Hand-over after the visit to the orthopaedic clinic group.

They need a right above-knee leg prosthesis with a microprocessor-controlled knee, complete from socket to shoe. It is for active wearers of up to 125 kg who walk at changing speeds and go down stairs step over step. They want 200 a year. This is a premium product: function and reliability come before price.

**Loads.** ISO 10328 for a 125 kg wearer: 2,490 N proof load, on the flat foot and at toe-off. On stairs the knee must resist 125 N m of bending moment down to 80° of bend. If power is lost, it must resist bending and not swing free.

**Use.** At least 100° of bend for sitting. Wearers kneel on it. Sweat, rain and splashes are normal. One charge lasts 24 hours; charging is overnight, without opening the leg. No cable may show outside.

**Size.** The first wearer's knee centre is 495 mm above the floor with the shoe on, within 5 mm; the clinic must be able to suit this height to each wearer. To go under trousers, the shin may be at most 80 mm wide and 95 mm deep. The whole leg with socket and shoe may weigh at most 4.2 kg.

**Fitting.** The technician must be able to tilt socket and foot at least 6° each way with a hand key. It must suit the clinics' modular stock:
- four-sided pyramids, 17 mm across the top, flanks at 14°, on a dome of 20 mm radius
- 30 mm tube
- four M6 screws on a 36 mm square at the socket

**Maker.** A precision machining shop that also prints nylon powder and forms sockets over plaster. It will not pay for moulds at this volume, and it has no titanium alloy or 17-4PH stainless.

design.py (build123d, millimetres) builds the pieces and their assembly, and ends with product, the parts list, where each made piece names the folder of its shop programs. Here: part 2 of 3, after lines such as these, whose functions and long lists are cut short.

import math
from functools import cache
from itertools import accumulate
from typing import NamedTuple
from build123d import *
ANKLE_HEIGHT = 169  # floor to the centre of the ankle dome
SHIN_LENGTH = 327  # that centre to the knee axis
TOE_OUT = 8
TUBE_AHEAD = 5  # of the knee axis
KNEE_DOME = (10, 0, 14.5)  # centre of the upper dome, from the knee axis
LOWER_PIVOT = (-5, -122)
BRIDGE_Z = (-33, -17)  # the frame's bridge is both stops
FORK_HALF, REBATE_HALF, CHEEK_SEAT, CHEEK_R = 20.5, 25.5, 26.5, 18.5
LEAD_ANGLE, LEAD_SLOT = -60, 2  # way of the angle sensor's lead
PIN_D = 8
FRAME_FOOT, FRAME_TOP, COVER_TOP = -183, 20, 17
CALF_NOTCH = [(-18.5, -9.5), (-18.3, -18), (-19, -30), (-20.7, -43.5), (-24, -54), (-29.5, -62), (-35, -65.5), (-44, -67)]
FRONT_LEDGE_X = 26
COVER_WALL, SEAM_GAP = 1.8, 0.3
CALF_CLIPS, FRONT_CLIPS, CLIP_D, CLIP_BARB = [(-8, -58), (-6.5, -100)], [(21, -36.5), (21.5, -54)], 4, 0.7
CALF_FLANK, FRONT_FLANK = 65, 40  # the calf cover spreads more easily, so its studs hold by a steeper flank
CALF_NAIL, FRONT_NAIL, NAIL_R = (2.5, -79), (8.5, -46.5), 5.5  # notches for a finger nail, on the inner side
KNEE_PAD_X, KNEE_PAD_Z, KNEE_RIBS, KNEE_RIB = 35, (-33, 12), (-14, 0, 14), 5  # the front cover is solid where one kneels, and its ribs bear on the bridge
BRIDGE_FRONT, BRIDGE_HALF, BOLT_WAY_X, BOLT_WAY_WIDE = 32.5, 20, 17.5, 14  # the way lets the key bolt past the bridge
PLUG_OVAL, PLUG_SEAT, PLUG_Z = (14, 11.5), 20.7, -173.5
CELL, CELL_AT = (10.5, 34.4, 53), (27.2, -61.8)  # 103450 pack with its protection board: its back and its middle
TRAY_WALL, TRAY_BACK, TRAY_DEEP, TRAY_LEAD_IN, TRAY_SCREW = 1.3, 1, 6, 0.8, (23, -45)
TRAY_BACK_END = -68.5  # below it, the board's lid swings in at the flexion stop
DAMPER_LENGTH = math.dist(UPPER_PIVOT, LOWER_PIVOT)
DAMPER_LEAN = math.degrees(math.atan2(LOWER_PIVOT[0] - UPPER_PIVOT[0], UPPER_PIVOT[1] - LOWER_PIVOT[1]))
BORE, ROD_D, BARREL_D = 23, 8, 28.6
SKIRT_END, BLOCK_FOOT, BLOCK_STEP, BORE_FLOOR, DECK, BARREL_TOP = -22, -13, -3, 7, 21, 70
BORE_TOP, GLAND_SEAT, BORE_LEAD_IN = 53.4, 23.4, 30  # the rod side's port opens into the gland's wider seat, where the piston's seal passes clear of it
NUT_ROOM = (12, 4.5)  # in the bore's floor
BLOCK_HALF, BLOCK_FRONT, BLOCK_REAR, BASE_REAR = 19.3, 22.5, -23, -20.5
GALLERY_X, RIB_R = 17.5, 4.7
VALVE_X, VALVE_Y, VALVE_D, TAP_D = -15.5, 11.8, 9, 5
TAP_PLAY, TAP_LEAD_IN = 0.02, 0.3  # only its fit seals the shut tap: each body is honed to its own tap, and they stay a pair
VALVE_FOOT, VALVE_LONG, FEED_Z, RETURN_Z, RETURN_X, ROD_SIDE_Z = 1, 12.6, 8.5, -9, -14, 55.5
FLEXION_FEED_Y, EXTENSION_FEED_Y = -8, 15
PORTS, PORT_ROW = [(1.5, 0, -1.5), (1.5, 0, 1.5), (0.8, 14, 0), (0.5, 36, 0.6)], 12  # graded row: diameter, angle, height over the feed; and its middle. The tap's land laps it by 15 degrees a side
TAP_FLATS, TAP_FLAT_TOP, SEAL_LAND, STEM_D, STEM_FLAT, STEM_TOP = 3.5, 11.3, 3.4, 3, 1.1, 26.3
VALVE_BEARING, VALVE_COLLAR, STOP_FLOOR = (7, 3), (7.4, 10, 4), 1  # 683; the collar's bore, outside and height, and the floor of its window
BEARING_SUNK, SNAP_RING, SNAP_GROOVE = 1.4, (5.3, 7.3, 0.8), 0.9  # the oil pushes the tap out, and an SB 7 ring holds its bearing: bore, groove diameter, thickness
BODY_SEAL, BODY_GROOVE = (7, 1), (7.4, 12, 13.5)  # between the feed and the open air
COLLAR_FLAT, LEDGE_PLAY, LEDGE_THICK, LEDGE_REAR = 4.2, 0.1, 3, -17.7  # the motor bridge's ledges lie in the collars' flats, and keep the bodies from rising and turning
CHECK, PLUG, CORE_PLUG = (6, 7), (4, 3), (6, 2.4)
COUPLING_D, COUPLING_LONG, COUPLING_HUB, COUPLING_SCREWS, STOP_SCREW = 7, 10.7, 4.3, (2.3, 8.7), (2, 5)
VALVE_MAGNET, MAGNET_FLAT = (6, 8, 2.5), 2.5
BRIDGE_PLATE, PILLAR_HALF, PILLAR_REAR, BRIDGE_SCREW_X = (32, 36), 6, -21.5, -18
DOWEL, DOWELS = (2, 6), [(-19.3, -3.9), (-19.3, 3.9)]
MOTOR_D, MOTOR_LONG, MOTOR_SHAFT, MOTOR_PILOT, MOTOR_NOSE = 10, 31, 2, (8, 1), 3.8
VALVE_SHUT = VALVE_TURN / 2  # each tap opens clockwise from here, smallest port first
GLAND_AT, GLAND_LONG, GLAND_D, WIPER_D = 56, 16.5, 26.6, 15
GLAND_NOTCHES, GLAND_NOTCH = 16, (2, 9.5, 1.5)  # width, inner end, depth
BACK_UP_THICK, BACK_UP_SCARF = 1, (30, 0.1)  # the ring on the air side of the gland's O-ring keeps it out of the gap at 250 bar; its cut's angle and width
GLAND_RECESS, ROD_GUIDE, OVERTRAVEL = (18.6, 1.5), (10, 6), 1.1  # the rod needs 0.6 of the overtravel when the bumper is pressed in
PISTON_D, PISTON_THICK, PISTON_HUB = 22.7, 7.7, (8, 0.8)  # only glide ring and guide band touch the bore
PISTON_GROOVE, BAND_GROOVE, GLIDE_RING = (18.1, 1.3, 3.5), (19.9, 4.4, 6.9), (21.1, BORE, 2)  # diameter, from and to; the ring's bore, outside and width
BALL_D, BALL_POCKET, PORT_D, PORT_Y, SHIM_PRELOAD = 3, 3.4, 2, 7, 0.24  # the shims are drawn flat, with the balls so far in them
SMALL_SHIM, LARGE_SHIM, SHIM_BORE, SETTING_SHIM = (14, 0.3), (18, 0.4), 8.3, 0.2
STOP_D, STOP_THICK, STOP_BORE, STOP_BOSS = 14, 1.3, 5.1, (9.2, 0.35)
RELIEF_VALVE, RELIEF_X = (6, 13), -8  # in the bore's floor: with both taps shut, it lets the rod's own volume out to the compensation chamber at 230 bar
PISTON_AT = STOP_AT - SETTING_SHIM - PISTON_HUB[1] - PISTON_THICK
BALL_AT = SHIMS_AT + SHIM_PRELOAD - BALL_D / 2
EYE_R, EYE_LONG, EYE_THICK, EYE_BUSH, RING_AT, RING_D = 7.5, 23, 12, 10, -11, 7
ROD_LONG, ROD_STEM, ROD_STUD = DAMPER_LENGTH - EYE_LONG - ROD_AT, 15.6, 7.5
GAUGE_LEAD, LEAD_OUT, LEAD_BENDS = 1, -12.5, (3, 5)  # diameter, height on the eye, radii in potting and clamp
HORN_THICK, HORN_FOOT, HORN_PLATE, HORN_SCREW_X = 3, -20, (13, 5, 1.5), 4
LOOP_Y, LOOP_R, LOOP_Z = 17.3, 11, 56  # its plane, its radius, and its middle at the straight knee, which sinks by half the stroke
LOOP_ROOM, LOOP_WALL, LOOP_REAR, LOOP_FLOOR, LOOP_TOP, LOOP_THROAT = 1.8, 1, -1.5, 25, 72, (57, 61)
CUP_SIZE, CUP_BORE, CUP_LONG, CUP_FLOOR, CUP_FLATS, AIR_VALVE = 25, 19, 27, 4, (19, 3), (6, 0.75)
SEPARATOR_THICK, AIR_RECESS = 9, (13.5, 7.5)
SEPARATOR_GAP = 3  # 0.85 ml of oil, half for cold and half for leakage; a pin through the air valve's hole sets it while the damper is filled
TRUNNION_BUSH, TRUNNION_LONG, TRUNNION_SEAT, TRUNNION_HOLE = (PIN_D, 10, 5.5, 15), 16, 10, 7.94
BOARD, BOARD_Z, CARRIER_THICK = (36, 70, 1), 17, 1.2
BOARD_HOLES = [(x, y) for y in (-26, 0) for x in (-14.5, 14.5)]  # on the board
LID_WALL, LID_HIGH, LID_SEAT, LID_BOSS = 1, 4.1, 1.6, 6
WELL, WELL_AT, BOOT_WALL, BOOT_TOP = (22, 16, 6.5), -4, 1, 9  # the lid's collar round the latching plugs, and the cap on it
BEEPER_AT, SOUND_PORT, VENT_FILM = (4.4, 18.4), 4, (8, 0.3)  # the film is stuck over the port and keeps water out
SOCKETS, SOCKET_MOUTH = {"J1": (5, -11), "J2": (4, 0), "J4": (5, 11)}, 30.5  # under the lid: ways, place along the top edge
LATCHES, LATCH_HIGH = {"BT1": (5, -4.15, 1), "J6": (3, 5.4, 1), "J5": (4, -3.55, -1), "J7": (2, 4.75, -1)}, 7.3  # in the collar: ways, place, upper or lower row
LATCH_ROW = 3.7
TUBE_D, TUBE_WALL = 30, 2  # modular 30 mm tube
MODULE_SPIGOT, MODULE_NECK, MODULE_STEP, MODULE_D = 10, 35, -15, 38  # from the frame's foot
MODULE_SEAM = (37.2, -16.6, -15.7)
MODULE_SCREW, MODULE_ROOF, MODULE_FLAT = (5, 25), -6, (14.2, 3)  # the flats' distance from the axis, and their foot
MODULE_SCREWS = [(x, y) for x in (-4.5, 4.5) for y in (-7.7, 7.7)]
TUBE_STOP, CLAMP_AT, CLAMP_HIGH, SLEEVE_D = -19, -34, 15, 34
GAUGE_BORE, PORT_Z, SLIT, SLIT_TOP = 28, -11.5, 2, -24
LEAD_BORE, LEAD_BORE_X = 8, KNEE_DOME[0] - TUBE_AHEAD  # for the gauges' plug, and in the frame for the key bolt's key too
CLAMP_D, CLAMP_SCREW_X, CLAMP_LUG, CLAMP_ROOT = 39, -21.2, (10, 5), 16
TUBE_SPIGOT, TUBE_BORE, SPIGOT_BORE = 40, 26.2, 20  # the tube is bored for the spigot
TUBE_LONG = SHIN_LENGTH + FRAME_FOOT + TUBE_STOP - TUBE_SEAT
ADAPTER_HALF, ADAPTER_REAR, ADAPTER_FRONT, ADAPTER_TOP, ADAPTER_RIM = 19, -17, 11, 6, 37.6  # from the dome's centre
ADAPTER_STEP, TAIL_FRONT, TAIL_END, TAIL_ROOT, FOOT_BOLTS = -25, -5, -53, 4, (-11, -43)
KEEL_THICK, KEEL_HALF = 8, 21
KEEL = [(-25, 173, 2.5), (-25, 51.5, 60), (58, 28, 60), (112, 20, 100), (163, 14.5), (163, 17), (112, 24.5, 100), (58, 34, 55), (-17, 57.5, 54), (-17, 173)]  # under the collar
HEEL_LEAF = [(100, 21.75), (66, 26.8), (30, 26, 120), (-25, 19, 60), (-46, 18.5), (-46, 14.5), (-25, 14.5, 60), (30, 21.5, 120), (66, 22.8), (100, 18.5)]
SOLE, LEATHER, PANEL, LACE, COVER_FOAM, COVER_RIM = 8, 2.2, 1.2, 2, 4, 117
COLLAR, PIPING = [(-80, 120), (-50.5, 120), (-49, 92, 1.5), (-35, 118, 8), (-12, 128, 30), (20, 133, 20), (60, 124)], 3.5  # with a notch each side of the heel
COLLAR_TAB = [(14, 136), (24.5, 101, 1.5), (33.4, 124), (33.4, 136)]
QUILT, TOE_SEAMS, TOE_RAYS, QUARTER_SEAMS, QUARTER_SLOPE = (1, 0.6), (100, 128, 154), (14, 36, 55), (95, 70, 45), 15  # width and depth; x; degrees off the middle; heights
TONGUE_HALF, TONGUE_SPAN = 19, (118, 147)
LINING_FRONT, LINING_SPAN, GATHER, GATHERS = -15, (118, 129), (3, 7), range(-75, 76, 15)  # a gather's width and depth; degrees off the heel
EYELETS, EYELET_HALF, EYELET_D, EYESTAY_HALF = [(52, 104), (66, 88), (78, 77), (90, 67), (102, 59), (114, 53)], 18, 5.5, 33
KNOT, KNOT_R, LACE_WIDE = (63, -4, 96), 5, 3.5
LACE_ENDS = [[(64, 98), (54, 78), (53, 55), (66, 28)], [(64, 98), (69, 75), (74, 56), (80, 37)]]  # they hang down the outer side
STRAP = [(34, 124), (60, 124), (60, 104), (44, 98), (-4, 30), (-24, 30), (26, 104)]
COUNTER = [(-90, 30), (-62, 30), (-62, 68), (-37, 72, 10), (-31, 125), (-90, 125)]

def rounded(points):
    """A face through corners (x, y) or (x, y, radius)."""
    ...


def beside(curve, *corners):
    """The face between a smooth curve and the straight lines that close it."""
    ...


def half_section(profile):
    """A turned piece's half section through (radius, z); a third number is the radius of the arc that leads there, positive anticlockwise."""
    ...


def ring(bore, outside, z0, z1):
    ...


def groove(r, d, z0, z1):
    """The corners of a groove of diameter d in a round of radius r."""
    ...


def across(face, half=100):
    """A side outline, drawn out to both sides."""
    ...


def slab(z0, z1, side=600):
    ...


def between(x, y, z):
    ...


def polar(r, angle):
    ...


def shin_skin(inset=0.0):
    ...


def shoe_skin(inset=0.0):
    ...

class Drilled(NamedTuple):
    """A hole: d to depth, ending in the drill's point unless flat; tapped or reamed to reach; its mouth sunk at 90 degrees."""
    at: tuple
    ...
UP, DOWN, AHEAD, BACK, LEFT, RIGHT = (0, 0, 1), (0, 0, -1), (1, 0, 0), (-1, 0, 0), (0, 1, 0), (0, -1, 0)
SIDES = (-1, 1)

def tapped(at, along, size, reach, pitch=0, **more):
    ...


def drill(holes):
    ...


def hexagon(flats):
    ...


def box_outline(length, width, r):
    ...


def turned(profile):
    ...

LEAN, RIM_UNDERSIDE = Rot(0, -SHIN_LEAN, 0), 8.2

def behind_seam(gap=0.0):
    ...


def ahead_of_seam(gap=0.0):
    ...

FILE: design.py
def cover_clips(places, going, flank):
    """Posts from the cover's wall, each with a stud that clicks into the frame's ledge: a flat ramp leads it in, and a flank that runs right to the shoulder lets go at a firm pull."""
    r, play, run = CLIP_D / 2 - 0.1, 0.2, 1 / math.tan(math.radians(flank))
    post = Solid.revolve(half_section([(0, -CLIP_BARB), (r - CLIP_BARB * run, -CLIP_BARB), (r + play * run, play), (3, play), (3, 15), (0, 15)]), 360, Axis.Z)
    post -= across(rounded([(-0.3, -CLIP_BARB), (3.2, 3 * play), (3.2, -2), (-0.3, -2)]))
    return [(Plane((x, side * REBATE_HALF, z), going, (0, side, 0)) * post) & shin_skin(COVER_WALL / 2) for x, z in places for side in SIDES]


def nail_notch(x, z):
    return Solid.make_cylinder(NAIL_R, 50, Plane((x, 0, z), z_dir=LEFT))


def make_calf_cover():
    with BuildPart() as piece:
        add(shin_skin())
        add(shin_skin(COVER_WALL), mode=Mode.SUBTRACT)
        add(across(behind_seam(SEAM_GAP)), mode=Mode.INTERSECT)
        add(across(beside(CALF_NOTCH, (-70, CALF_NOTCH[-1][1]), (-70, 10), (-5, 10), (-5, -11), (-14, -13))), mode=Mode.SUBTRACT)
        add(Solid.make_cylinder(CHEEK_R + SEAM_GAP + 0.1, 100, Plane.XZ.offset(-50)), mode=Mode.SUBTRACT)
        add(nail_notch(*CALF_NAIL), mode=Mode.SUBTRACT)
        add(cover_clips(CALF_CLIPS, AHEAD, CALF_FLANK))
    return piece.part


def make_front_cover():
    pad = between((KNEE_PAD_X, 60), (-FORK_HALF, FORK_HALF), KNEE_PAD_Z)
    ribs = [between((BRIDGE_FRONT + SEAM_GAP, 60), (y - KNEE_RIB / 2, y + KNEE_RIB / 2), (BRIDGE_Z[0], BRIDGE_Z[1] - 1)) for y in KNEE_RIBS]
    with BuildPart() as piece:
        add(shin_skin())
        add(shin_skin(COVER_WALL) - pad.fuse(*ribs), mode=Mode.SUBTRACT)
        add(across(ahead_of_seam(SEAM_GAP)) & slab(FRAME_FOOT, COVER_TOP), mode=Mode.INTERSECT)
        add(nail_notch(*FRONT_NAIL), mode=Mode.SUBTRACT)
        add(cover_clips(FRONT_CLIPS, BACK, FRONT_FLANK))
    return piece.part


def make_screw_cap():
    """Flush oval cap over a clocking screw of the load module; z points out of the frame."""
    with BuildPart() as piece:
        with BuildSketch():
            SlotOverall(PLUG_OVAL[0] - 0.3, PLUG_OVAL[1] - 0.3)
        extrude(amount=6)
        add(Solid.make_cone(21.3, 25.7, 20, Plane((0, -10, -PLUG_SEAT), z_dir=LEFT)), mode=Mode.INTERSECT)
    return piece.part


def make_battery():
    with BuildPart() as piece:
        extrude(box_outline(*CELL[:2], 4), CELL[2] / 2, both=True)
    return piece.part


def make_battery_tray():
    """From the middle of the pack's back."""
    half, high, ledge = CELL[1] / 2 + 0.2, CELL[2] / 2 + 0.2, FRONT_LEDGE_X - CELL_AT[0]
    ear_z = TRAY_SCREW[1] - CELL_AT[1]
    with BuildPart() as piece:
        add(between((-TRAY_BACK, TRAY_DEEP), (-half - TRAY_WALL, half + TRAY_WALL), (-high - TRAY_WALL, high + TRAY_WALL)))
        add(between((ledge, ledge + TRAY_WALL), (-REBATE_HALF, REBATE_HALF), (ear_z - 4, ear_z + 4)))
        end_wall = [(0, high), (TRAY_DEEP - 2 * TRAY_LEAD_IN, high), (TRAY_DEEP, high + TRAY_LEAD_IN)]
        add(across(rounded([*end_wall, *((x, -z) for x, z in reversed(end_wall))]), half), mode=Mode.SUBTRACT)
        add(between((2, TRAY_DEEP), (-half + 3, half - 3), (-2 * high, 0)), mode=Mode.SUBTRACT)  # way out for the leads
        add(between((-TRAY_BACK, 0), (-FORK_HALF, FORK_HALF), (-2 * high, TRAY_BACK_END - CELL_AT[1])), mode=Mode.SUBTRACT)
        for side in SIDES:  # latches over the pack's round edges
            latch = [(5, half), (7.4, half), (8.6, half - 0.7), (9.4, half), (8.2, half + 1), (5, half + TRAY_WALL)]
            extrude(rounded([(x, side * y) for x, y in latch]), 6, both=True)
            drill([Drilled((5, side * TRAY_SCREW[0], ear_z), BACK, 2.8, 8)])
    return piece.part


# ================================================================ damper
VALVES = [(VALVE_X, side * VALVE_Y) for side in SIDES]  # flexion on the right, extension on the left
MOUTH_CORE, MOUTH_FOOT, MOUTH_THREAD = 24, GLAND_AT + 5, GLAND_AT + 6.8  # M25 x 1
GLAND_SEAT_FOOT = BORE_TOP + (GLAND_SEAT - BORE) / 2 / math.tan(math.radians(BORE_LEAD_IN))
GLAND_SEAT_TOP = MOUTH_FOOT - (MOUTH_CORE - GLAND_SEAT) / 2 / math.tan(math.radians(BORE_LEAD_IN))
CYLINDER_BORE = [(0, BORE_FLOOR), (BORE / 2, BORE_FLOOR), (BORE / 2, BORE_TOP), (GLAND_SEAT / 2, GLAND_SEAT_FOOT), (GLAND_SEAT / 2, GLAND_SEAT_TOP), (MOUTH_CORE / 2, MOUTH_FOOT),
                 (MOUTH_CORE / 2, MOUTH_THREAD), (12.5, MOUTH_THREAD), (12.5, BARREL_TOP), (0, BARREL_TOP)]
CUP_SEAT = Drilled((0, 0, SKIRT_END), UP, CUP_SIZE - 1, BLOCK_FOOT - SKIRT_END, tap=CUP_SIZE, pitch=1, reach=7.3, flat=True)
NUT_RECESS = Drilled((0, 0, BORE_FLOOR), DOWN, *NUT_ROOM, flat=True)


def check_seat(at, along, depth, reach):
    return Drilled(at, along, CHECK[0] - 0.2, depth, ream=CHECK[0], reach=reach, flat=True)


def plugged(at, along, depth):
    """A cross drilling, and the seat of the plug that closes it."""
    return [Drilled(at, along, 3.3 if along == LEFT else 3, depth), Drilled(at, along, PLUG[0] - 0.2, PLUG[1] + 0.8, ream=PLUG[0], reach=PLUG[1] + 0.3)]


CYLINDER_TOP_HOLES = [*(h for x, y in VALVES for h in (Drilled((x, y, DECK), DOWN, VALVE_D - 0.2, DECK - VALVE_FOOT, ream=VALVE_D, reach=DECK - VALVE_FOOT - 0.5, sink=VALVE_D + 0.5, flat=True),
                                                      check_seat((x, y, VALVE_FOOT), DOWN, VALVE_FOOT - RETURN_Z + 1, CHECK[1]))),
                      check_seat((RELIEF_X, 0, BORE_FLOOR), DOWN, RELIEF_VALVE[1] + 0.5, RELIEF_VALVE[1]), Drilled((GALLERY_X, 0, BARREL_TOP), DOWN, 3.3, 40, tap=4, reach=6.5)]
CYLINDER_DOWEL_HOLES = [Drilled((x, y, DECK), DOWN, DOWEL[0] - 0.1, DOWEL[1] / 2 + 0.8, ream=DOWEL[0], reach=DOWEL[1] / 2 + 0.2) for x, y in DOWELS]
CYLINDER_FOOT_HOLES = [*(check_seat((x, 0, BLOCK_FOOT), UP, VALVE_FOOT - BLOCK_FOOT + 0.5, VALVE_FOOT - BLOCK_FOOT) for x in (0, GALLERY_X)),
                       Drilled((0, 0, BLOCK_FOOT), UP, 4.2, BORE_FLOOR - BLOCK_FOOT + 1), Drilled((GALLERY_X, 0, BLOCK_FOOT), UP, 4.2, 45),
                       Drilled((RELIEF_X, 0, BLOCK_FOOT), UP, 2.5, BORE_FLOOR - RELIEF_VALVE[1] - BLOCK_FOOT)]
CROSS_DRILLINGS = [((BASE_REAR, 0, RETURN_Z), AHEAD, GALLERY_X - BASE_REAR - 2),  # compensation chamber to both refill valves
                   ((RETURN_X, -BLOCK_HALF, RETURN_Z), LEFT, BLOCK_HALF + VALVE_Y),  # both throttles to the compensation chamber
                   ((BLOCK_REAR, FLEXION_FEED_Y, FEED_Z), AHEAD, 17.5),  # chamber A to the flexion throttle
                   ((BLOCK_FRONT, 0, ROD_SIDE_Z), BACK, 12),  # chamber B to the gallery
                   ((GALLERY_X, -BLOCK_HALF, FEED_Z), LEFT, BLOCK_HALF + EXTENSION_FEED_Y),  # the gallery round the bore
                   ((BLOCK_FRONT, EXTENSION_FEED_Y, FEED_Z), BACK, 36)]  # and on to the extension throttle
CYLINDER_JIG_HOLES = [*(h for way in CROSS_DRILLINGS for h in plugged(*way)),
                      *(Drilled((0, side * BLOCK_HALF, 0), (0, -side, 0), PIN_D - 0.2, TRUNNION_SEAT + 0.2, ream=TRUNNION_HOLE, reach=TRUNNION_SEAT - 0.4) for side in SIDES),
                      *(tapped((BLOCK_FRONT, x, BOARD_Z + y), BACK, 2, 5) for x, y in BOARD_HOLES),
                      tapped((BRIDGE_SCREW_X, 0, DECK), DOWN, 3, 7)]


def block_outline(rear, r):
    return rounded([(BLOCK_FRONT, BLOCK_HALF, 1), (rear, BLOCK_HALF, r), (rear, -BLOCK_HALF, r), (BLOCK_FRONT, -BLOCK_HALF, 1)])


def make_cylinder():
    with BuildPart() as piece:
        with BuildSketch(Plane.XY.offset(DECK)) as barrel:
            Circle(BARREL_D / 2)
            add(rounded([(0, -RIB_R), (BLOCK_FRONT, -RIB_R, 2.5), (BLOCK_FRONT, RIB_R, 2.5), (0, RIB_R)]))
            fillet([v for v in barrel.vertices() if 0 < v.X < BARREL_D / 2 and abs(abs(v.Y) - RIB_R) < 0.01], 6.5)
        extrude(amount=BARREL_TOP - DECK)
        extrude(Plane.XY.offset(BLOCK_STEP) * block_outline(BLOCK_REAR, 7.5), DECK - BLOCK_STEP)
        extrude(Plane.XY.offset(BLOCK_FOOT) * block_outline(BASE_REAR, 8), BLOCK_STEP - BLOCK_FOOT)
        revolve(half_section(ring(0, BARREL_D, SKIRT_END, BLOCK_FOOT)), Axis.Z)
        revolve(half_section(CYLINDER_BORE), Axis.Z, mode=Mode.SUBTRACT)
        drill([CUP_SEAT, NUT_RECESS, *CYLINDER_TOP_HOLES, *CYLINDER_DOWEL_HOLES, *CYLINDER_FOOT_HOLES, *CYLINDER_JIG_HOLES])
    return piece.part


NOSE_R, GLAND_FLANGE, GLAND_THREAD, WIPER_AT = GLAND_SEAT / 2 - 0.03, BARREL_TOP - GLAND_AT, (7.5, 12.4), GLAND_LONG - 3
GLAND_GROOVE, ROD_GROOVE, GLAND_RELIEF = (21, 1.2, 4.2), (11, 9.1, 12.1), (23.4, GLAND_THREAD[1], GLAND_FLANGE)
BACK_UP_AT = GLAND_GROOVE[2] - BACK_UP_THICK
GUIDE_AT, GUIDE_R = GLAND_RECESS[1] + 0.3, ROD_GUIDE[0] / 2
GLAND = [(GLAND_RECESS[0] / 2, 0), (NOSE_R - 0.5, 0), (NOSE_R, 0.5), *groove(NOSE_R, *GLAND_GROOVE), (NOSE_R, GLAND_THREAD[0]), (11.9, GLAND_THREAD[0]), (12.5, GLAND_THREAD[0] + 0.6), *groove(12.5, *GLAND_RELIEF)[:3],
         (GLAND_D / 2, GLAND_FLANGE), (GLAND_D / 2, GLAND_LONG - 0.4), (GLAND_D / 2 - 0.4, GLAND_LONG), (WIPER_D / 2, GLAND_LONG), (WIPER_D / 2, WIPER_AT), (4.15, WIPER_AT),
         *groove(4.15, *ROD_GROOVE)[::-1], (4.15, GUIDE_AT + ROD_GUIDE[1]), (GUIDE_R, GUIDE_AT + ROD_GUIDE[1]), (GUIDE_R, GUIDE_AT), (GUIDE_R + 0.3, GLAND_RECESS[1]), (GLAND_RECESS[0] / 2, GLAND_RECESS[1])]


def make_gland():
    wide, inner, deep = GLAND_NOTCH
    with BuildPart() as piece:
        revolve(half_section(GLAND), Axis.Z)
        with BuildSketch(Plane.XY.offset(GLAND_LONG)):
            with PolarLocations(inner + 5, GLAND_NOTCHES):
                SlotOverall(10, wide)
        extrude(amount=-deep, mode=Mode.SUBTRACT)
    return piece.part


ROD_R, ROD_RELIEF, STEM_THREAD_END = ROD_D / 2 - 0.025, (4.6, ROD_LONG, ROD_LONG + 1.6), -8.8
ROD = [(0, -ROD_STEM), (1.9, -ROD_STEM), (2.5, 0.6 - ROD_STEM), (2.5, 0), (ROD_R - 0.2, 0), (ROD_R, 0.2), (ROD_R, ROD_LONG - 1), (ROD_R - 0.4, ROD_LONG), *groove(3, *ROD_RELIEF)[1:],
       (3, ROD_LONG + ROD_STUD - 0.7), (2.3, ROD_LONG + ROD_STUD), (0, ROD_LONG + ROD_STUD)]
STOP_WASHER = [(STOP_BORE / 2, 0), (STOP_BOSS[0] / 2, 0), (STOP_BOSS[0] / 2, STOP_BOSS[1]), (STOP_D / 2, STOP_BOSS[1]), (STOP_D / 2, STOP_THICK), (STOP_BORE / 2, STOP_THICK)]
PISTON_R, PISTON_BORE, HUB_TOP = PISTON_D / 2, 5.03, PISTON_THICK + PISTON_HUB[1]
PISTON = [(PISTON_BORE / 2, 0), (PISTON_R - 0.3, 0), (PISTON_R, 0.3), *groove(PISTON_R, *PISTON_GROOVE), *groove(PISTON_R, *BAND_GROOVE), (PISTON_R, PISTON_THICK),
          (PISTON_HUB[0] / 2, PISTON_THICK), (PISTON_HUB[0] / 2, HUB_TOP), (PISTON_BORE / 2, HUB_TOP)]
BALL_SEAT = BALL_AT - PISTON_AT - math.sqrt(BALL_D ** 2 - PORT_D ** 2) / 2
BALL_POCKETS = [Drilled((0, side * PORT_Y, PISTON_THICK), DOWN, BALL_POCKET, PISTON_THICK - BALL_SEAT, flat=True) for side in SIDES]
PISTON_PORTS = [Drilled(pocket.at, DOWN, PORT_D - 0.1, PISTON_THICK + 1, ream=PORT_D, reach=PISTON_THICK + 0.5) for pocket in BALL_POCKETS]


def make_rod():
    return turned(ROD)


def make_stop_washer():
    return turned(STOP_WASHER)


def make_piston():
    with BuildPart() as piece:
        revolve(half_section(PISTON), Axis.Z)
        drill(BALL_POCKETS + PISTON_PORTS)
    return piece.part


def shim(d, thick):
    with BuildPart() as piece:
        with BuildSketch():
            Circle(d / 2)
            Circle(SHIM_BORE / 2, mode=Mode.SUBTRACT)
        extrude(amount=thick)
    return piece.part


def make_large_shim():
    return shim(*LARGE_SHIM)


def make_small_shim():
    return shim(*SMALL_SHIM)


EYE_OUTLINE = [(EYE_R, EYE_R, EYE_R - 0.1), (-EYE_R, EYE_R, EYE_R - 0.1), (-EYE_R, -15, 10), (-5, -EYE_LONG), (5, -EYE_LONG), (EYE_R, -15, 10)]
PROVING_RING = Plane((0, 0, RING_AT), AHEAD, RIGHT).location
EYE_HOLES = [Drilled((0, -EYE_THICK / 2, z), LEFT, d - 0.2, EYE_THICK + 1.5, ream=d, reach=EYE_THICK + 1, sink=d + 0.6) for d, z in ((EYE_BUSH, 0), (RING_D, RING_AT))]
EYE_THREAD = tapped((0, 0, -EYE_LONG), UP, 6, 11.8)
HORN_SCREW_Z = HORN_FOOT + HORN_PLATE[1] / 2
EYE_CLAMP_HOLES = [tapped((side * HORN_SCREW_X, EYE_THICK / 2, HORN_SCREW_Z), RIGHT, 2, 3.2) for side in SIDES]


def make_rod_eye():
    """The lower cross hole is the proving ring that carries the gauges."""
    with BuildPart() as piece:
        extrude(Plane.XZ * rounded(EYE_OUTLINE), EYE_THICK / 2, both=True)
        drill([*EYE_HOLES, EYE_THREAD, *EYE_CLAMP_HOLES])
    return piece.part


def lead_way():
    """The way of the gauges' lead from their tab to the foot of the clamp, seen along x."""
    (inner, outer), r = LEAD_BENDS, GAUGE_LEAD / 2
    return Plane.YZ * rounded([(-r, LEAD_OUT + inner + r), (-r, LEAD_OUT - r, inner + r), (LOOP_Y - r, LEAD_OUT - r, outer - r), (LOOP_Y - r, HORN_FOOT),
                               (LOOP_Y + r, HORN_FOOT), (LOOP_Y + r, LEAD_OUT + r, outer + r), (r, LEAD_OUT + r, inner - r), (r, LEAD_OUT + inner + r)])


def make_lead_clamp():
    """The lead is pressed and glued into the horn's groove, which turns it down beside the rod."""
    face, top, reach = EYE_THICK / 2, LEAD_OUT + HORN_THICK / 2, LOOP_Y + HORN_THICK / 2
    with BuildPart() as piece:
        with BuildSketch(Plane((0, face, HORN_SCREW_Z), AHEAD, LEFT)):
            SlotOverall(*HORN_PLATE[:2])
        extrude(amount=HORN_PLATE[2])
        extrude(Plane.YZ * rounded([(face, HORN_FOOT), (reach, HORN_FOOT), (reach, top, LEAD_BENDS[1] + HORN_THICK / 2), (face, top)]), HORN_THICK / 2, both=True)
        extrude(Pos(GAUGE_LEAD / 2, 0) * lead_way(), -HORN_THICK, mode=Mode.SUBTRACT)
        drill([Drilled(hole.at, LEFT, 2.3, HORN_PLATE[2]) for hole in EYE_CLAMP_HOLES])
    return piece.part


def make_gauge_potting():
    with BuildPart() as piece:
        with BuildSketch(Plane(PROVING_RING)):
            Circle(RING_D / 2 - 0.02)
        extrude(amount=EYE_THICK / 2, both=True)
        add(PROVING_RING * make_rod_gauges(), mode=Mode.SUBTRACT)
        extrude(lead_way(), GAUGE_LEAD / 2, both=True, mode=Mode.SUBTRACT)
    return piece.part


CUP_R, CUP_THREAD, CUP_STEP = CUP_SIZE / 2, (-2.4, -9), 0.95

CUP = [(CUP_BORE / 2 + 0.3, 0), (CUP_R - 2, 0), (CUP_R - 2, -CUP_STEP), (CUP_R - 0.55, -CUP_STEP), (CUP_R - 0.55, CUP_THREAD[0]), (CUP_R, CUP_THREAD[0] - 0.6), (CUP_R, CUP_THREAD[1] + 0.6), (11, CUP_THREAD[1] - 0.9),
       (11, 0.8 - CUP_LONG), (10.2, -CUP_LONG), (AIR_VALVE[0] / 2, -CUP_LONG), (AIR_VALVE[0] / 2, CUP_FLOOR - CUP_LONG), (CUP_BORE / 2, CUP_FLOOR - CUP_LONG), (CUP_BORE / 2, -0.8)]
SEPARATOR_R, SEPARATOR_GROOVE = CUP_BORE / 2 - 0.08, (16.5, 3.5, 5.5)
SEPARATOR = [(0, AIR_RECESS[1]), (AIR_RECESS[0] / 2, AIR_RECESS[1]), (AIR_RECESS[0] / 2, 0), (SEPARATOR_R - 0.4, 0), (SEPARATOR_R, 0.4), *groove(SEPARATOR_R, *SEPARATOR_GROOVE),
             (SEPARATOR_R, SEPARATOR_THICK - 0.4), (SEPARATOR_R - 0.4, SEPARATOR_THICK), (0, SEPARATOR_THICK)]


def make_compensation_cup():
    flats, high = CUP_FLATS
    with BuildPart() as piece:
        revolve(half_section(CUP), Axis.Z)
        with PolarLocations(0, 2):
            add(between((flats / 2, CUP_R), (-CUP_R, CUP_R), (-CUP_LONG, high - CUP_LONG)), mode=Mode.SUBTRACT)
    return piece.part


def make_separator():
    return turned(SEPARATOR)


PRESS_R, FREE_R, FEED, BODY_DEEP = VALVE_D / 2 + 0.012, VALVE_D / 2 - 0.1, FEED_Z - VALVE_FOOT, DECK - VALVE_FOOT
BEARING_TOP, BEARING_SEAT = BODY_DEEP - BEARING_SUNK, VALVE_BEARING[0] - 0.01
FEED_GROOVE, BODY_RELIEF = (7.2, FEED - 2.5, FEED + 2.5), (2 * FREE_R, BEARING_TOP - VALVE_BEARING[1], BODY_DEEP)  # not pressed round the bearing, which so keeps its play
BODY_TOP, BEARING_FOOT = BODY_DEEP + VALVE_COLLAR[2], BODY_RELIEF[1]
BODY_STEPS = [(TAP_D, VALVE_LONG + 1.3), (TAP_D - 0.2, VALVE_LONG + 1.8), (SEAL_LAND + 0.2, BEARING_FOOT - 0.3), (5.4, BEARING_FOOT), (BEARING_SEAT, BEARING_TOP), (SNAP_RING[1], BEARING_TOP + SNAP_GROOVE),
              (BEARING_SEAT, BODY_DEEP), (VALVE_COLLAR[0], BODY_TOP)]  # tap and seal, end of the bore, web, relief, bearing, ring, its land, collar: each diameter and where it ends
VALVE_BODY = [(4.1, 0), (4.3, 0.5), (PRESS_R, 1), *groove(PRESS_R, *FEED_GROOVE), *groove(PRESS_R, *BODY_GROOVE), *groove(PRESS_R, *BODY_RELIEF)[:3], (VALVE_COLLAR[1] / 2, BODY_DEEP), (VALVE_COLLAR[1] / 2, BODY_TOP),
              *((d / 2, z) for (d, top), (_, foot) in zip(BODY_STEPS[::-1], [*BODY_STEPS[-2::-1], (0, TAP_LEAD_IN)]) for z in (top, foot)), (TAP_D / 2 + TAP_LEAD_IN, 0)]
ROW_TURN = VALVE_SHUT + 90 - PORT_ROW  # the row of ports lies in the middle of the shut tap's land
VALVE_PORTS = [Drilled((*polar(3.7, ROW_TURN + angle + half), FEED + high), (*polar(-1, ROW_TURN + angle + half), 0), d, 2) for d, angle, high in PORTS for half in (0, 180)]
TAP_R, TAP_TOP, STEM_FOOT = (TAP_D - TAP_PLAY) / 2, VALVE_FOOT + VALVE_LONG, VALVE_FOOT + BEARING_FOOT
TAP = [(0, 2), (TAP_R - 0.3, 2), (TAP_R, 2.3), (TAP_R, TAP_TOP), (SEAL_LAND / 2, TAP_TOP), (SEAL_LAND / 2, STEM_FOOT), (STEM_D / 2, STEM_FOOT), (STEM_D / 2, STEM_TOP - 0.3), (STEM_D / 2 - 0.3, STEM_TOP), (0, STEM_TOP)]
COUPLING_BORE, COUPLING_R = STEM_TOP - DECK + 0.3, COUPLING_D / 2
COUPLING = [(STEM_D / 2 + 0.01, -BEARING_SUNK), (2.1, -BEARING_SUNK), (2.1, 0.3), (COUPLING_R, 0.3), (COUPLING_R, COUPLING_HUB), (2.98, COUPLING_HUB), (2.98, COUPLING_LONG - 0.3), (2.7, COUPLING_LONG), (MOTOR_SHAFT / 2 + 0.01, COUPLING_LONG),
            (MOTOR_SHAFT / 2 + 0.01, COUPLING_BORE), (STEM_D / 2 + 0.01, COUPLING_BORE)]
COUPLING_HOLES = [tapped((-r, 0, z), AHEAD, 2, r - 0.15)._replace(depth=r + 0.45) for r, z in zip((COUPLING_R, 3), COUPLING_SCREWS)]


def make_valve_body():
    """Ports, seal, bearing and both stops lie in this one piece: it is tried with its tap on the bench, and then pressed in up to its collar with the window to the rear."""
    reach = VALVE_COLLAR[1]
    with BuildPart() as piece:
        revolve(half_section(VALVE_BODY), Axis.Z)
        with BuildSketch(Plane.XY.offset(BODY_DEEP + STOP_FLOOR)):
            add(rounded([(0, 0), polar(reach, 180 - VALVE_SHUT), polar(reach, 180 + VALVE_SHUT)]))
            offset(amount=STOP_SCREW[0] / 2)
        extrude(amount=VALVE_COLLAR[2], mode=Mode.SUBTRACT)
        with PolarLocations(0, 2):
            add(between((-reach, reach), (COLLAR_FLAT, reach), (BODY_DEEP + STOP_FLOOR, BODY_TOP)), mode=Mode.SUBTRACT)
        drill(VALVE_PORTS)
    return piece.part


def make_valve_tap():
    """Two flats uncover the two rows of ports alike, so that the oil doesn't push the tap aside. Its shoulder under the bearing keeps it 1 clear of the outlet."""
    with BuildPart() as piece:
        revolve(half_section(TAP), Axis.Z)
        for x in ((-TAP_D, -TAP_FLATS / 2), (TAP_FLATS / 2, TAP_D)):
            add(between(x, (-TAP_D, TAP_D), (0, TAP_FLAT_TOP)), mode=Mode.SUBTRACT)
        add(between((-TAP_D, -STEM_FLAT), (-TAP_D, TAP_D), (DECK + 0.8, STEM_TOP + 1)), mode=Mode.SUBTRACT)
    return piece.part


def make_coupling():
    with BuildPart() as piece:
        revolve(half_section(COUPLING), Axis.Z)
        add(between((MAGNET_FLAT, COUPLING_D), (-COUPLING_D, COUPLING_D), (COUPLING_HUB, COUPLING_LONG)), mode=Mode.SUBTRACT)  # clocks the magnet
        drill(COUPLING_HOLES)
    return piece.part


BRIDGE_HIGH = BRIDGE_PLATE[1] - DECK
LEDGE_AT, LEDGE_HALF = DECK + STOP_FLOOR + LEDGE_PLAY, VALVE_Y - COLLAR_FLAT - LEDGE_PLAY
MOTOR_THREADS = [tapped((x, y, BRIDGE_PLATE[1]), DOWN, 7, 5, pitch=0.5) for x, y in VALVES]
BRIDGE_HOLES = [*MOTOR_THREADS, *(Drilled(h.at, DOWN, MOTOR_PILOT[0] - 0.2, MOTOR_PILOT[1] + 0.6, ream=MOTOR_PILOT[0], reach=MOTOR_PILOT[1] + 0.1, flat=True) for h in MOTOR_THREADS),
                Drilled((BRIDGE_SCREW_X, 0, BRIDGE_PLATE[1]), DOWN, 3.2, BRIDGE_HIGH + 0.5),
                *(Drilled((x, y, BRIDGE_PLATE[1]), DOWN, DOWEL[0] - 0.1, BRIDGE_HIGH + 1, ream=DOWEL[0] + 0.01, reach=BRIDGE_HIGH + 0.3) for x, y in DOWELS)]


def make_motor_bridge():
    """Two dowels locate it on the deck, and reamed pilots centre the motors over the taps."""
    half = VALVE_Y - PILLAR_REAR + VALVE_X
    ledge = [(-10, LEDGE_HALF), (LEDGE_REAR, LEDGE_HALF), (LEDGE_REAR - LEDGE_HALF + PILLAR_HALF, PILLAR_HALF, 3.2), (PILLAR_REAR, PILLAR_HALF)]  # slanted to clear the stop screw
    with BuildPart() as piece:
        plate = rounded([(-9.5, half, 5), (PILLAR_REAR, half, 5.9), (PILLAR_REAR, -half, 5.9), (-9.5, -half, 5)])
        extrude(Plane.XY.offset(BRIDGE_PLATE[0]) * plate, BRIDGE_PLATE[1] - BRIDGE_PLATE[0])
        add(between((PILLAR_REAR, -10), (-PILLAR_HALF, PILLAR_HALF), (DECK, BRIDGE_PLATE[0])))
        extrude(Plane.XY.offset(LEDGE_AT) * rounded([*ledge, *((x, -y, *r) for x, y, *r in reversed(ledge))]), LEDGE_THICK)
        Cylinder(BARREL_D / 2 + 0.2, 2 * BARREL_TOP, mode=Mode.SUBTRACT)
        drill(BRIDGE_HOLES)
    return piece.part


CARRIER_PLANE = Plane((BLOCK_FRONT, 0, BOARD_Z), LEFT, AHEAD)


def make_control_board():
    with BuildPart() as piece:
        with BuildSketch():
            RectangleRounded(*BOARD[:2], 1)
            with Locations(*BOARD_HOLES):
                Circle(1.1, mode=Mode.SUBTRACT)
        extrude(amount=BOARD[2])
    return piece.part


def make_board_carrier():
    """From the damper's pivot. It insulates the board from the cylinder and is the floor of its housing; beside the barrel it has the pocket for the loop, with a drain."""
    rear, front, foot, (throat, brim) = LOOP_REAR - LOOP_WALL, BLOCK_FRONT + CARRIER_THICK, LOOP_FLOOR - LOOP_WALL, LOOP_THROAT
    loop = Plane.XZ.offset(-LOOP_Y)
    with BuildPart() as piece:
        with BuildSketch(CARRIER_PLANE):
            RectangleRounded(*BOARD[:2], 1)
        extrude(amount=CARRIER_THICK)
        extrude(loop * rounded([(rear, foot, LOOP_R + LOOP_WALL), (front, foot), (front, brim), (1.5 * LOOP_R, brim, 3), (LOOP_R / 2, LOOP_TOP, 3), (rear, LOOP_TOP)]), LOOP_ROOM / 2 + LOOP_WALL, both=True)
        extrude(loop * rounded([(LOOP_REAR, LOOP_FLOOR, LOOP_R), (BLOCK_FRONT, LOOP_FLOOR, LOOP_R), (BLOCK_FRONT, throat), (1.5 * LOOP_R, throat), (1.5 * LOOP_R, LOOP_TOP), (LOOP_REAR, LOOP_TOP)]),
                LOOP_ROOM / 2, both=True, mode=Mode.SUBTRACT)
        extrude(loop * rounded([(LOOP_R, throat), (BLOCK_FRONT, throat), (BLOCK_FRONT, LOOP_TOP), (LOOP_R, LOOP_TOP)]), GAUGE_LEAD / 2, both=True, mode=Mode.SUBTRACT)
        extrude(loop * Pos(LOOP_R, LOOP_FLOOR) * box_outline(LOOP_R, 6 * LOOP_WALL, LOOP_WALL), LOOP_ROOM / 2, both=True, mode=Mode.SUBTRACT)
        drill([Drilled((front, x, BOARD_Z + y), BACK, 2.3, CARRIER_THICK) for x, y in BOARD_HOLES])
    return piece.part


def make_board_lid():
    """From the board's face. A bead of silicone seals its rim, the board's edge and the notches of the damper's own leads."""
    with BuildPart() as piece:
        extrude(box_outline(*BOARD[:2], 1), LID_HIGH)
        with BuildSketch():
            RectangleRounded(BOARD[0] - 2 * LID_WALL, BOARD[1] - 2 * LID_WALL, 0.5)
            with Locations(*BOARD_HOLES):
                Circle(LID_BOSS / 2, mode=Mode.SUBTRACT)
        extrude(amount=LID_HIGH - LID_WALL, mode=Mode.SUBTRACT)
        extrude(Pos(0, WELL_AT) * box_outline(*WELL[:2], 2), WELL[2])
        extrude(Pos(0, WELL_AT) * box_outline(WELL[0] - 2 * LID_WALL, WELL[1] - 2 * LID_WALL, 1), WELL[2], mode=Mode.SUBTRACT)
        for ways, x in SOCKETS.values():
            add(between((x - ways / 2 - 0.3, x + ways / 2 + 0.3), (SOCKET_MOUTH, BOARD[1]), (0, 2.2)), mode=Mode.SUBTRACT)
        for x, y in BOARD_HOLES:
            drill([Drilled((x, y, LID_HIGH), DOWN, 2.3, LID_HIGH), Drilled((x, y, LID_HIGH), DOWN, 4.2, LID_HIGH - LID_SEAT, flat=True)])
        drill([Drilled((*BEEPER_AT, LID_HIGH), DOWN, SOUND_PORT, LID_WALL)])
    return piece.part


# ================================================================ load module and tube
MODULE_END, MODULE_PLUG_R, ROOF_R = CLAMP_AT - CLAMP_HIGH, TUBE_D / 2 - 0.02, 0.8
LOAD_MODULE = [(0, MODULE_SPIGOT), (MODULE_PLUG_R - 0.6, MODULE_SPIGOT), (MODULE_PLUG_R, MODULE_SPIGOT - 1), (MODULE_PLUG_R, 0), (MODULE_NECK / 2, 0), (MODULE_NECK / 2, MODULE_STEP + 1.5), (MODULE_D / 2, MODULE_STEP),
               *groove(MODULE_D / 2, *MODULE_SEAM)[::-1],
               (MODULE_D / 2, CLAMP_AT + 0.8), (MODULE_D / 2 - 0.8, CLAMP_AT), (SLEEVE_D / 2, CLAMP_AT), (SLEEVE_D / 2, MODULE_END + 0.5), (SLEEVE_D / 2 - 0.5, MODULE_END), (TUBE_D / 2 + 0.5, MODULE_END),
               (TUBE_D / 2 + 0.02, MODULE_END + 0.5), (TUBE_D / 2 + 0.02, TUBE_STOP), (GAUGE_BORE / 2, TUBE_STOP), (GAUGE_BORE / 2, MODULE_ROOF - ROOF_R), (GAUGE_BORE / 2 - ROOF_R, MODULE_ROOF, ROOF_R), (0, MODULE_ROOF)]
MODULE_HOLES = [Drilled((x, y, MODULE_SPIGOT), DOWN, d, MODULE_SPIGOT - MODULE_ROOF + 0.5) for d, places in ((5.3, MODULE_SCREWS), (LEAD_BORE, [(LEAD_BORE_X, 0)])) for x, y in places]
MODULE_PORT = tapped((0, -MODULE_NECK / 2, PORT_Z), LEFT, 3, 4.8)


def make_load_module():
    with BuildPart() as piece:
        revolve(half_section(LOAD_MODULE), Axis.Z)
        with BuildSketch(Plane.YZ):
            SlotCenterPoint((0, MODULE_END), (0, SLIT_TOP), SLIT)
        extrude(amount=-MODULE_D, mode=Mode.SUBTRACT)
        with PolarLocations(0, 2):
            add(between((-TUBE_D, TUBE_D), (MODULE_FLAT[0], TUBE_D), (MODULE_FLAT[1], MODULE_SPIGOT)), mode=Mode.SUBTRACT)
        drill([*MODULE_HOLES, MODULE_PORT])
    return piece.part


CLAMP_MOUTH = (CLAMP_SCREW_X, -CLAMP_LUG[0], CLAMP_HIGH / 2)
CLAMP_HOLES = [tapped(CLAMP_MOUTH, LEFT, 5, 2 * CLAMP_LUG[0] + 3.2), Drilled(CLAMP_MOUTH, LEFT, 5.3, CLAMP_LUG[0] - 0.7, flat=True),
               Drilled((CLAMP_SCREW_X, -CLAMP_LUG[0] - 6, CLAMP_HIGH / 2), LEFT, 9, 6, flat=True)]


def make_tube_clamp():
    half, behind = CLAMP_LUG
    with BuildPart() as piece:
        with BuildSketch() as band:
            Circle(CLAMP_D / 2)
            add(rounded([(0, half), (CLAMP_SCREW_X - behind, half, 1), (CLAMP_SCREW_X - behind, -half, 1), (0, -half)]))
            fillet([v for v in band.vertices() if -CLAMP_D / 2 < v.X < 0 and abs(abs(v.Y) - half) < 0.01], CLAMP_ROOT)
            Circle(SLEEVE_D / 2 + 0.02, mode=Mode.SUBTRACT)
        extrude(amount=CLAMP_HIGH)
        add(between((-CLAMP_D, 0), (-SLIT / 2, SLIT / 2), (0, CLAMP_HIGH)), mode=Mode.SUBTRACT)
        drill(CLAMP_HOLES)
    return piece.part


TUBE_BORED = TUBE_SPIGOT + 1
TUBE_PROFILE = [(TUBE_BORE / 2 + 0.4, 0), (TUBE_D / 2, 0), (TUBE_D / 2, TUBE_LONG), (TUBE_D / 2 - TUBE_WALL, TUBE_LONG), (TUBE_D / 2 - TUBE_WALL, TUBE_BORED + 0.5), (TUBE_BORE / 2, TUBE_BORED), (TUBE_BORE / 2, 0.4)]


def make_tube():
    return turned(TUBE_PROFILE)


# ================================================================ foot and shoe, bought
def make_foot_keel():
    with BuildPart() as piece:
        extrude(Plane.XZ * rounded(KEEL), KEEL_HALF, both=True)
        extrude(rounded([(-40, -30), (100, -30), (163.5, -16, 12), (163.5, 16, 12), (100, 30), (-40, 30)]), 200, mode=Mode.INTERSECT)
        drill([Drilled((ADAPTER_REAR, 0, ANKLE_HEIGHT + z), BACK, 8.4, KEEL_THICK + 1) for z in FOOT_BOLTS])
    return piece.part


def make_heel_leaf():
    with BuildPart() as piece:
        extrude(Plane.XZ * rounded(HEEL_LEAF), KEEL_HALF, both=True)
        extrude(Pos(40, 0) * box_outline(172.5, 2 * KEEL_HALF + 1, 19), 50, mode=Mode.INTERSECT)
    return piece.part


def make_foot_cover():
    insole = SOLE + LEATHER
    with BuildPart() as piece:
        add(shoe_skin(LEATHER + 0.1) & slab(insole, COVER_RIM))
        add(shoe_skin(LEATHER + COVER_FOAM) & slab(HEEL_LEAF[5][1], 200), mode=Mode.SUBTRACT)
    return piece.part


def under_collar(lower=0):
    side = rounded([*COLLAR, (220, COLLAR[-1][1]), (220, SOLE), (COLLAR[0][0], SOLE)])
    return across(Face(side.outer_wire().offset_2d(-lower)) if lower else side)


def shoe_panel(region, inner=-0.03, outer=-PANEL):
    with BuildPart() as piece:
        add(shoe_skin(outer))
        add(region, mode=Mode.INTERSECT)
        add(shoe_skin(inner), mode=Mode.SUBTRACT)
    return piece.part


def quilting():
    """The stitched seams: a grid on the toe, and rows along the quarters."""
    half = QUILT[0] / 2
    with BuildPart() as seams:
        add([between((x - half, x + half), (-60, 60), (2 * SOLE, 80)) for x in TOE_SEAMS])
        add([Pos(0, 0, SOLE / 2) * Rot(side * ray, 0, 0) * between((TOE_SEAMS[0], 178), (-half, half), (2 * SOLE, 80)) for ray in TOE_RAYS for side in SIDES])
        add([Pos(0, 0, z) * Rot(0, QUARTER_SLOPE, 0) * between((-34, 16), (-60, 60), (-half, half)) for z in QUARTER_SEAMS])
        add(shoe_skin(QUILT[1]), mode=Mode.SUBTRACT)
    return seams.part


def make_shoe_upper():
    with BuildPart() as piece:
        add(shoe_skin())
        add(under_collar(), mode=Mode.INTERSECT)
        add(shoe_skin(LEATHER) & slab(SOLE + LEATHER, 200), mode=Mode.SUBTRACT)
        add(quilting(), mode=Mode.SUBTRACT)
    return piece.part


def make_shoe_sole():
    with BuildPart() as piece:
        add(shoe_skin(-PANEL))
        add(slab(0, SOLE), mode=Mode.INTERSECT)
    return piece.part


def make_shoe_tongue():
    low, high = TONGUE_SPAN
    return shoe_panel(Solid.extrude(Plane.YZ * Pos(0, (low + high) / 2) * box_outline(2 * TONGUE_HALF, high - low, 10), (80, 0, 0)), LEATHER + COVER_FOAM, LEATHER + 0.03)


def make_shoe_lining():
    """The gathered elastic that stands out of the heel."""
    (wide, deep), top = GATHER, LINING_SPAN[1]
    gather = Solid.extrude(Plane.YZ.offset(-15) * rounded([(0, top - deep), (wide / 2, top), (-wide / 2, top)]), (-40, 0, 0))
    band = between((-80, LINING_FRONT), (-60, 60), LINING_SPAN) - [Pos(LINING_FRONT, 0) * Rot(0, 0, angle) * gather for angle in GATHERS]
    return shoe_panel(band, LEATHER + COVER_FOAM, LEATHER + 0.03)


def make_shoe_collar():
    """The piping round the opening, and the tab at its front."""
    return shoe_panel((under_collar() & slab(80, 200)) - (under_collar(PIPING) - across(rounded(COLLAR_TAB))) - across(rounded(STRAP)))


def make_shoe_counter():
    return shoe_panel(across(rounded(COUNTER)) & under_collar(PIPING + 0.2))


def make_shoe_strap():
    return shoe_panel(across(rounded(STRAP)))


INSTEP = Plane((0, 0, 0), x_dir=(4, 0, -3), z_dir=(3, 0, 4)).offset(80)
EYELET_ROWS = [INSTEP.to_local_coords(Vector(x, 0, z)).X for x, z in EYELETS[1:]]


def make_shoe_eyestay():
    front = EYELETS[-1][0] + 22
    plan = rounded([(30, -EYESTAY_HALF), (front, -EYESTAY_HALF, EYESTAY_HALF - 1), (front, EYESTAY_HALF, EYESTAY_HALF - 1), (30, EYESTAY_HALF)])
    eyelets = [INSTEP * Pos(row, side * EYELET_HALF) * Solid.make_cylinder(EYELET_D / 2, 60) for row in EYELET_ROWS for side in SIDES]
    return shoe_panel((Solid.extrude(Plane.XY.offset(30) * plan, (0, 0, 100)) & across(rounded([(60, 103.7), (44.3, 97.8), (-3.7, 30), (160, 30), (160, 103.7)]))) - eyelets)


def make_shoe_lace():
    """Flat lace, crossed from eyelet to eyelet over the instep, with its knot and ends."""
    with BuildSketch() as crossings:
        for a, b in zip(EYELET_ROWS, EYELET_ROWS[1:]):
            for side in SIDES:
                SlotCenterPoint(((a + b) / 2, 0), (b, side * EYELET_HALF), LACE_WIDE)
    with BuildSketch() as ends:
        for end in LACE_ENDS:
            for a, b in zip(end, end[1:]):
                SlotCenterPoint((Vector(*a) + Vector(*b)) / 2, b, LACE_WIDE)
    run = Solid.extrude(INSTEP * crossings.sketch.face(), INSTEP.z_dir * 60) + Solid.extrude(Plane.XZ * ends.sketch.face(), (0, -60, 0))
    with BuildPart() as piece:
        add(shoe_skin(-PANEL - LACE) & run)
        with Locations(KNOT):
            Sphere(KNOT_R)
        add(shoe_skin(-PANEL - 0.03), mode=Mode.SUBTRACT)
    return piece.part


# ================================================================ standard and bought parts
def screw(d, length, head, key, key_deep):
    """A socket screw: head is its outline from the bearing face up; the shank points down."""
    with BuildPart() as piece:
        revolve(half_section([(0, -length), (d * 0.4, -length), (d / 2, d * 0.1 - length), *head, (0, head[-1][1])]), Axis.Z)
        extrude(Plane.XY.offset(head[-1][1]) * hexagon(key), -key_deep, mode=Mode.SUBTRACT)
    return piece.part


def cap_screw(d, length):  # ISO 4762
    r, key = {2: (1.9, 1.5), 3: (2.75, 2.5), 4: (3.5, 3), 5: (4.25, 4), 6: (5, 5), 8: (6.5, 6)}[d]
    return screw(d, length, [(d / 2, 0), (r, 0), (r, 0.9 * d), (0.9 * r, d)], key, 0.55 * d)


def button_screw(d=2.5, length=6, r=2.35, high=1.4, key=1.5):  # ISO 7380
    return screw(d, length, [(d / 2, 0), (r, 0), (r, 0.15 * high), (0.42 * r, high, r)], key, 0.6 * high)


def set_screw(d, length):  # ISO 4026
    return screw(d, length, [(d / 2, 0)], {2: 0.9, 3: 1.5, 5: 2.5, 8: 4}[d], 0.39 * length)


def hex_nut(d=5, flats=8, high=4.7):  # ISO 4032
    with BuildPart() as piece:
        extrude(hexagon(flats), high)
        Cylinder(d / 2, 3 * high, mode=Mode.SUBTRACT)
    return piece.part


def hex_bolt(d=8, length=20, flats=13, high=5.3):  # ISO 4017
    with BuildPart() as piece:
        extrude(hexagon(flats), high)
        revolve(half_section([(0, 0), (flats, 0), (flats / 2, high), (0, high)]), Axis.Z, mode=Mode.INTERSECT)
        revolve(half_section([(0, -length), (d * 0.4, -length), (d / 2, d * 0.1 - length), (d / 2, 0), (0, 0)]), Axis.Z)
    return piece.part


def o_ring(bore, cord):
    with BuildPart() as piece:
        Torus((bore + cord) / 2, cord / 2)
    return piece.part


OVERSIZE = 0.045  # of bushes, inserts and plugs that are pressed into reamed seats


def plain(bore, outside, length):
    return turned(ring(bore, outside, 0, length))


def pressed(bore, outside, length):
    return plain(bore, outside + OVERSIZE, length)


def flanged_bush(bore, outside, length, flange):
    return turned([(bore / 2 + 0.01, 0), (flange / 2, 0), (flange / 2, 1), ((outside + OVERSIZE) / 2, 1), ((outside + OVERSIZE) / 2, length), (bore / 2 + 0.01, length)])


def block(x, y, z):
    with BuildPart() as piece:
        Box(x, y, z, align=(Align.CENTER, Align.CENTER, Align.MIN))
    return piece.part


def gauge_strip(bore, wide):
    """Four foil gauges on one flexible strip with its solder tab; the gap looks along -y."""
    with BuildPart() as piece:
        revolve(Rot(0, 0, -25) * half_section(ring(bore - 0.6, bore - 0.04, -wide / 2, wide / 2)), Axis.Z, 230)
        with Locations((0, bore / 2 - 1.1, 0)):
            Box(2, 1.8, wide)
    return piece.part


def make_rod_gauges():
    return gauge_strip(RING_D, 6)


def make_guide_band():
    """A strip, cut to length with a gap."""
    d, start, end = BAND_GROOVE
    with BuildPart() as piece:
        revolve(Rot(0, 0, 93) * half_section(ring(d, BORE - 0.04, start + 0.05, end - 0.05)), Axis.Z, 354)
    return piece.part


def make_back_up_ring():
    """Cut on a slant, so that it opens over the gland's nose and its ends lap in the groove."""
    angle, gap = BACK_UP_SCARF
    with BuildPart() as piece:
        revolve(half_section(ring(GLAND_GROOVE[0], GLAND_SEAT, 0, BACK_UP_THICK)), Axis.Z)
        with Locations((0, NOSE_R, BACK_UP_THICK / 2)):
            Box(NOSE_R, NOSE_R, gap, rotation=(0, angle, 0), mode=Mode.SUBTRACT)
    return piece.part


def make_snap_ring():
    bore, outside, thick = SNAP_RING
    with BuildPart() as piece:
        revolve(half_section(ring(bore, outside, 0, thick)), Axis.Z, 310)
    return piece.part


def make_relief_ball():
    with BuildPart() as piece:
        Sphere(BALL_D / 2)
    return piece.part


def make_valve_motor():
    """From its front face; a pilot centres it, and the M7 x 0.5 nose screws into the bridge."""
    r, pilot, step = MOTOR_SHAFT / 2 + 0.02, MOTOR_PILOT[0] / 2 - 0.005, -MOTOR_PILOT[1]
    return turned([(r, -MOTOR_NOSE), (3.5, -MOTOR_NOSE), (3.5, step), (pilot, step), (pilot, 0), (MOTOR_D / 2, 0), (MOTOR_D / 2, MOTOR_LONG - 0.5), (MOTOR_D / 2 - 0.5, MOTOR_LONG), (0, MOTOR_LONG), (0, 5), (r, 5)])


def make_valve_motor_shaft():
    with BuildPart() as piece:
        revolve(half_section(ring(0, MOTOR_SHAFT, -8.8, 4.98)), Axis.Z)
        add(between((-2, -0.8), (-2, 2), (-9, -4.5)), mode=Mode.SUBTRACT)
    return piece.part


def make_valve_magnet():
    with BuildPart() as piece:
        add(plain(*VALVE_MAGNET))
        add(between((MAGNET_FLAT + 0.03, VALVE_MAGNET[0] / 2 + 0.2), (-2, 2), (0, VALVE_MAGNET[2])))
    return piece.part


def make_rod_seal():
    """From its heel; the lips face the oil."""
    inner, outer = ROD_D / 2, ROD_GROOVE[0] / 2
    return turned([(inner + 0.05, 0), (inner - 0.15, -2.5), (inner + 0.4, -2.5), ((inner + outer) / 2, -1.2), (outer - 0.4, -2.5), (outer + 0.15, -2.5), (outer - 0.05, 0)])


def make_air_valve():
    r = AIR_VALVE[0] / 2
    return screw(AIR_VALVE[0], CUP_FLOOR, [(r, 0), (4.5, 0), (4.5, 0.9), (4.2, 1.2)], 3, 2)


def make_charging_socket():
    return turned([(0, -5.5), (4, -5.5), (4, 0), (5, 0), (5, 1.5), (3.5, 1.5), (3.5, 0.7), (1, 0.7), (1, 1.2), (0, 1.2)])


def latch_place(name):
    ways, x, row = LATCHES[name]
    return Pos(x, WELL_AT + row * LATCH_ROW)


def latching_connector(ways):
    """JST GH top-entry socket with its keyed, latched plug in; the leads leave along +z."""
    with BuildPart() as piece:
        add([block(1.25 * ways + 3.25, 4.25, 4.05), block(1.25 * ways + 1.25, 4.15, LATCH_HIGH)])
    return piece.part


def make_plug_cap():
    """From the board's face; it is slit for the leads."""
    with BuildPart() as piece:
        extrude(Pos(0, WELL_AT, LID_HIGH) * box_outline(WELL[0] + 2 * BOOT_WALL, WELL[1] + 2 * BOOT_WALL, 3), BOOT_TOP - LID_HIGH)
        extrude(Pos(0, WELL_AT) * box_outline(WELL[0] - OVERSIZE, WELL[1] - OVERSIZE, 2), BOOT_TOP - BOOT_WALL, mode=Mode.SUBTRACT)
        for name, (ways, x, row) in LATCHES.items():
            extrude(latch_place(name) * box_outline(ways + 0.5, 1.2, 0.5), BOOT_TOP, mode=Mode.SUBTRACT)
    return piece.part


def connector(ways):
    """JST SH side-entry socket with its keyed plug in; the leads leave along +y."""
    with BuildPart() as piece:
        add(between((-ways / 2 - 1, ways / 2 + 1), (-4.3, 0), (0, 2.9)))
        add(between((-ways / 2 - 0.5, ways / 2 + 0.5), (0, 2), (0.3, 2.8)))
    return piece.part


# ================================================================ where things stand
ANKLE = Pos(0, 0, ANKLE_HEIGHT)
FOOT = Rot(0, 0, -TOE_OUT)
SHIN = ANKLE * LEAN * Pos(-TUBE_AHEAD, 0, SHIN_LENGTH)
TUBE = ANKLE * LEAN * FOOT
TOP = SHIN * Pos(KNEE_DOME)
MODULE = SHIN * Pos(TUBE_AHEAD, 0, FRAME_FOOT)
DAMPER = SHIN * Pos(LOWER_PIVOT[0], 0, LOWER_PIVOT[1]) * Rot(0, -DAMPER_LEAN, 0)
EYE = DAMPER * Pos(0, 0, DAMPER_LENGTH)
PCB = DAMPER * CARRIER_PLANE.location * Pos(0, 0, CARRIER_THICK)
LID = PCB * Pos(0, 0, BOARD[2])
TRAY = SHIN * Pos(CELL_AT[0], 0, CELL_AT[1])
VALVE_AXES = [DAMPER * Pos(x, y, 0) for x, y in VALVES]
SEPARATOR_AT = BLOCK_FOOT - SEPARATOR_GAP - SEPARATOR_THICK


def facing(at, way, x_dir=None):
    """The place whose z points that way."""
    return Plane(origin=at, x_dir=x_dir, z_dir=way).location


def cheek(side, y=CHEEK_SEAT):
    x, z = polar(1, LEAD_ANGLE)
    return SHIN * facing((0, side * y, 0), (0, side, 0), (x, 0, z))


def point(place, *p):
    return list((place * Pos(*p)).position)


def way(place, v):
    return list((place * Pos(v)).position - place.position)
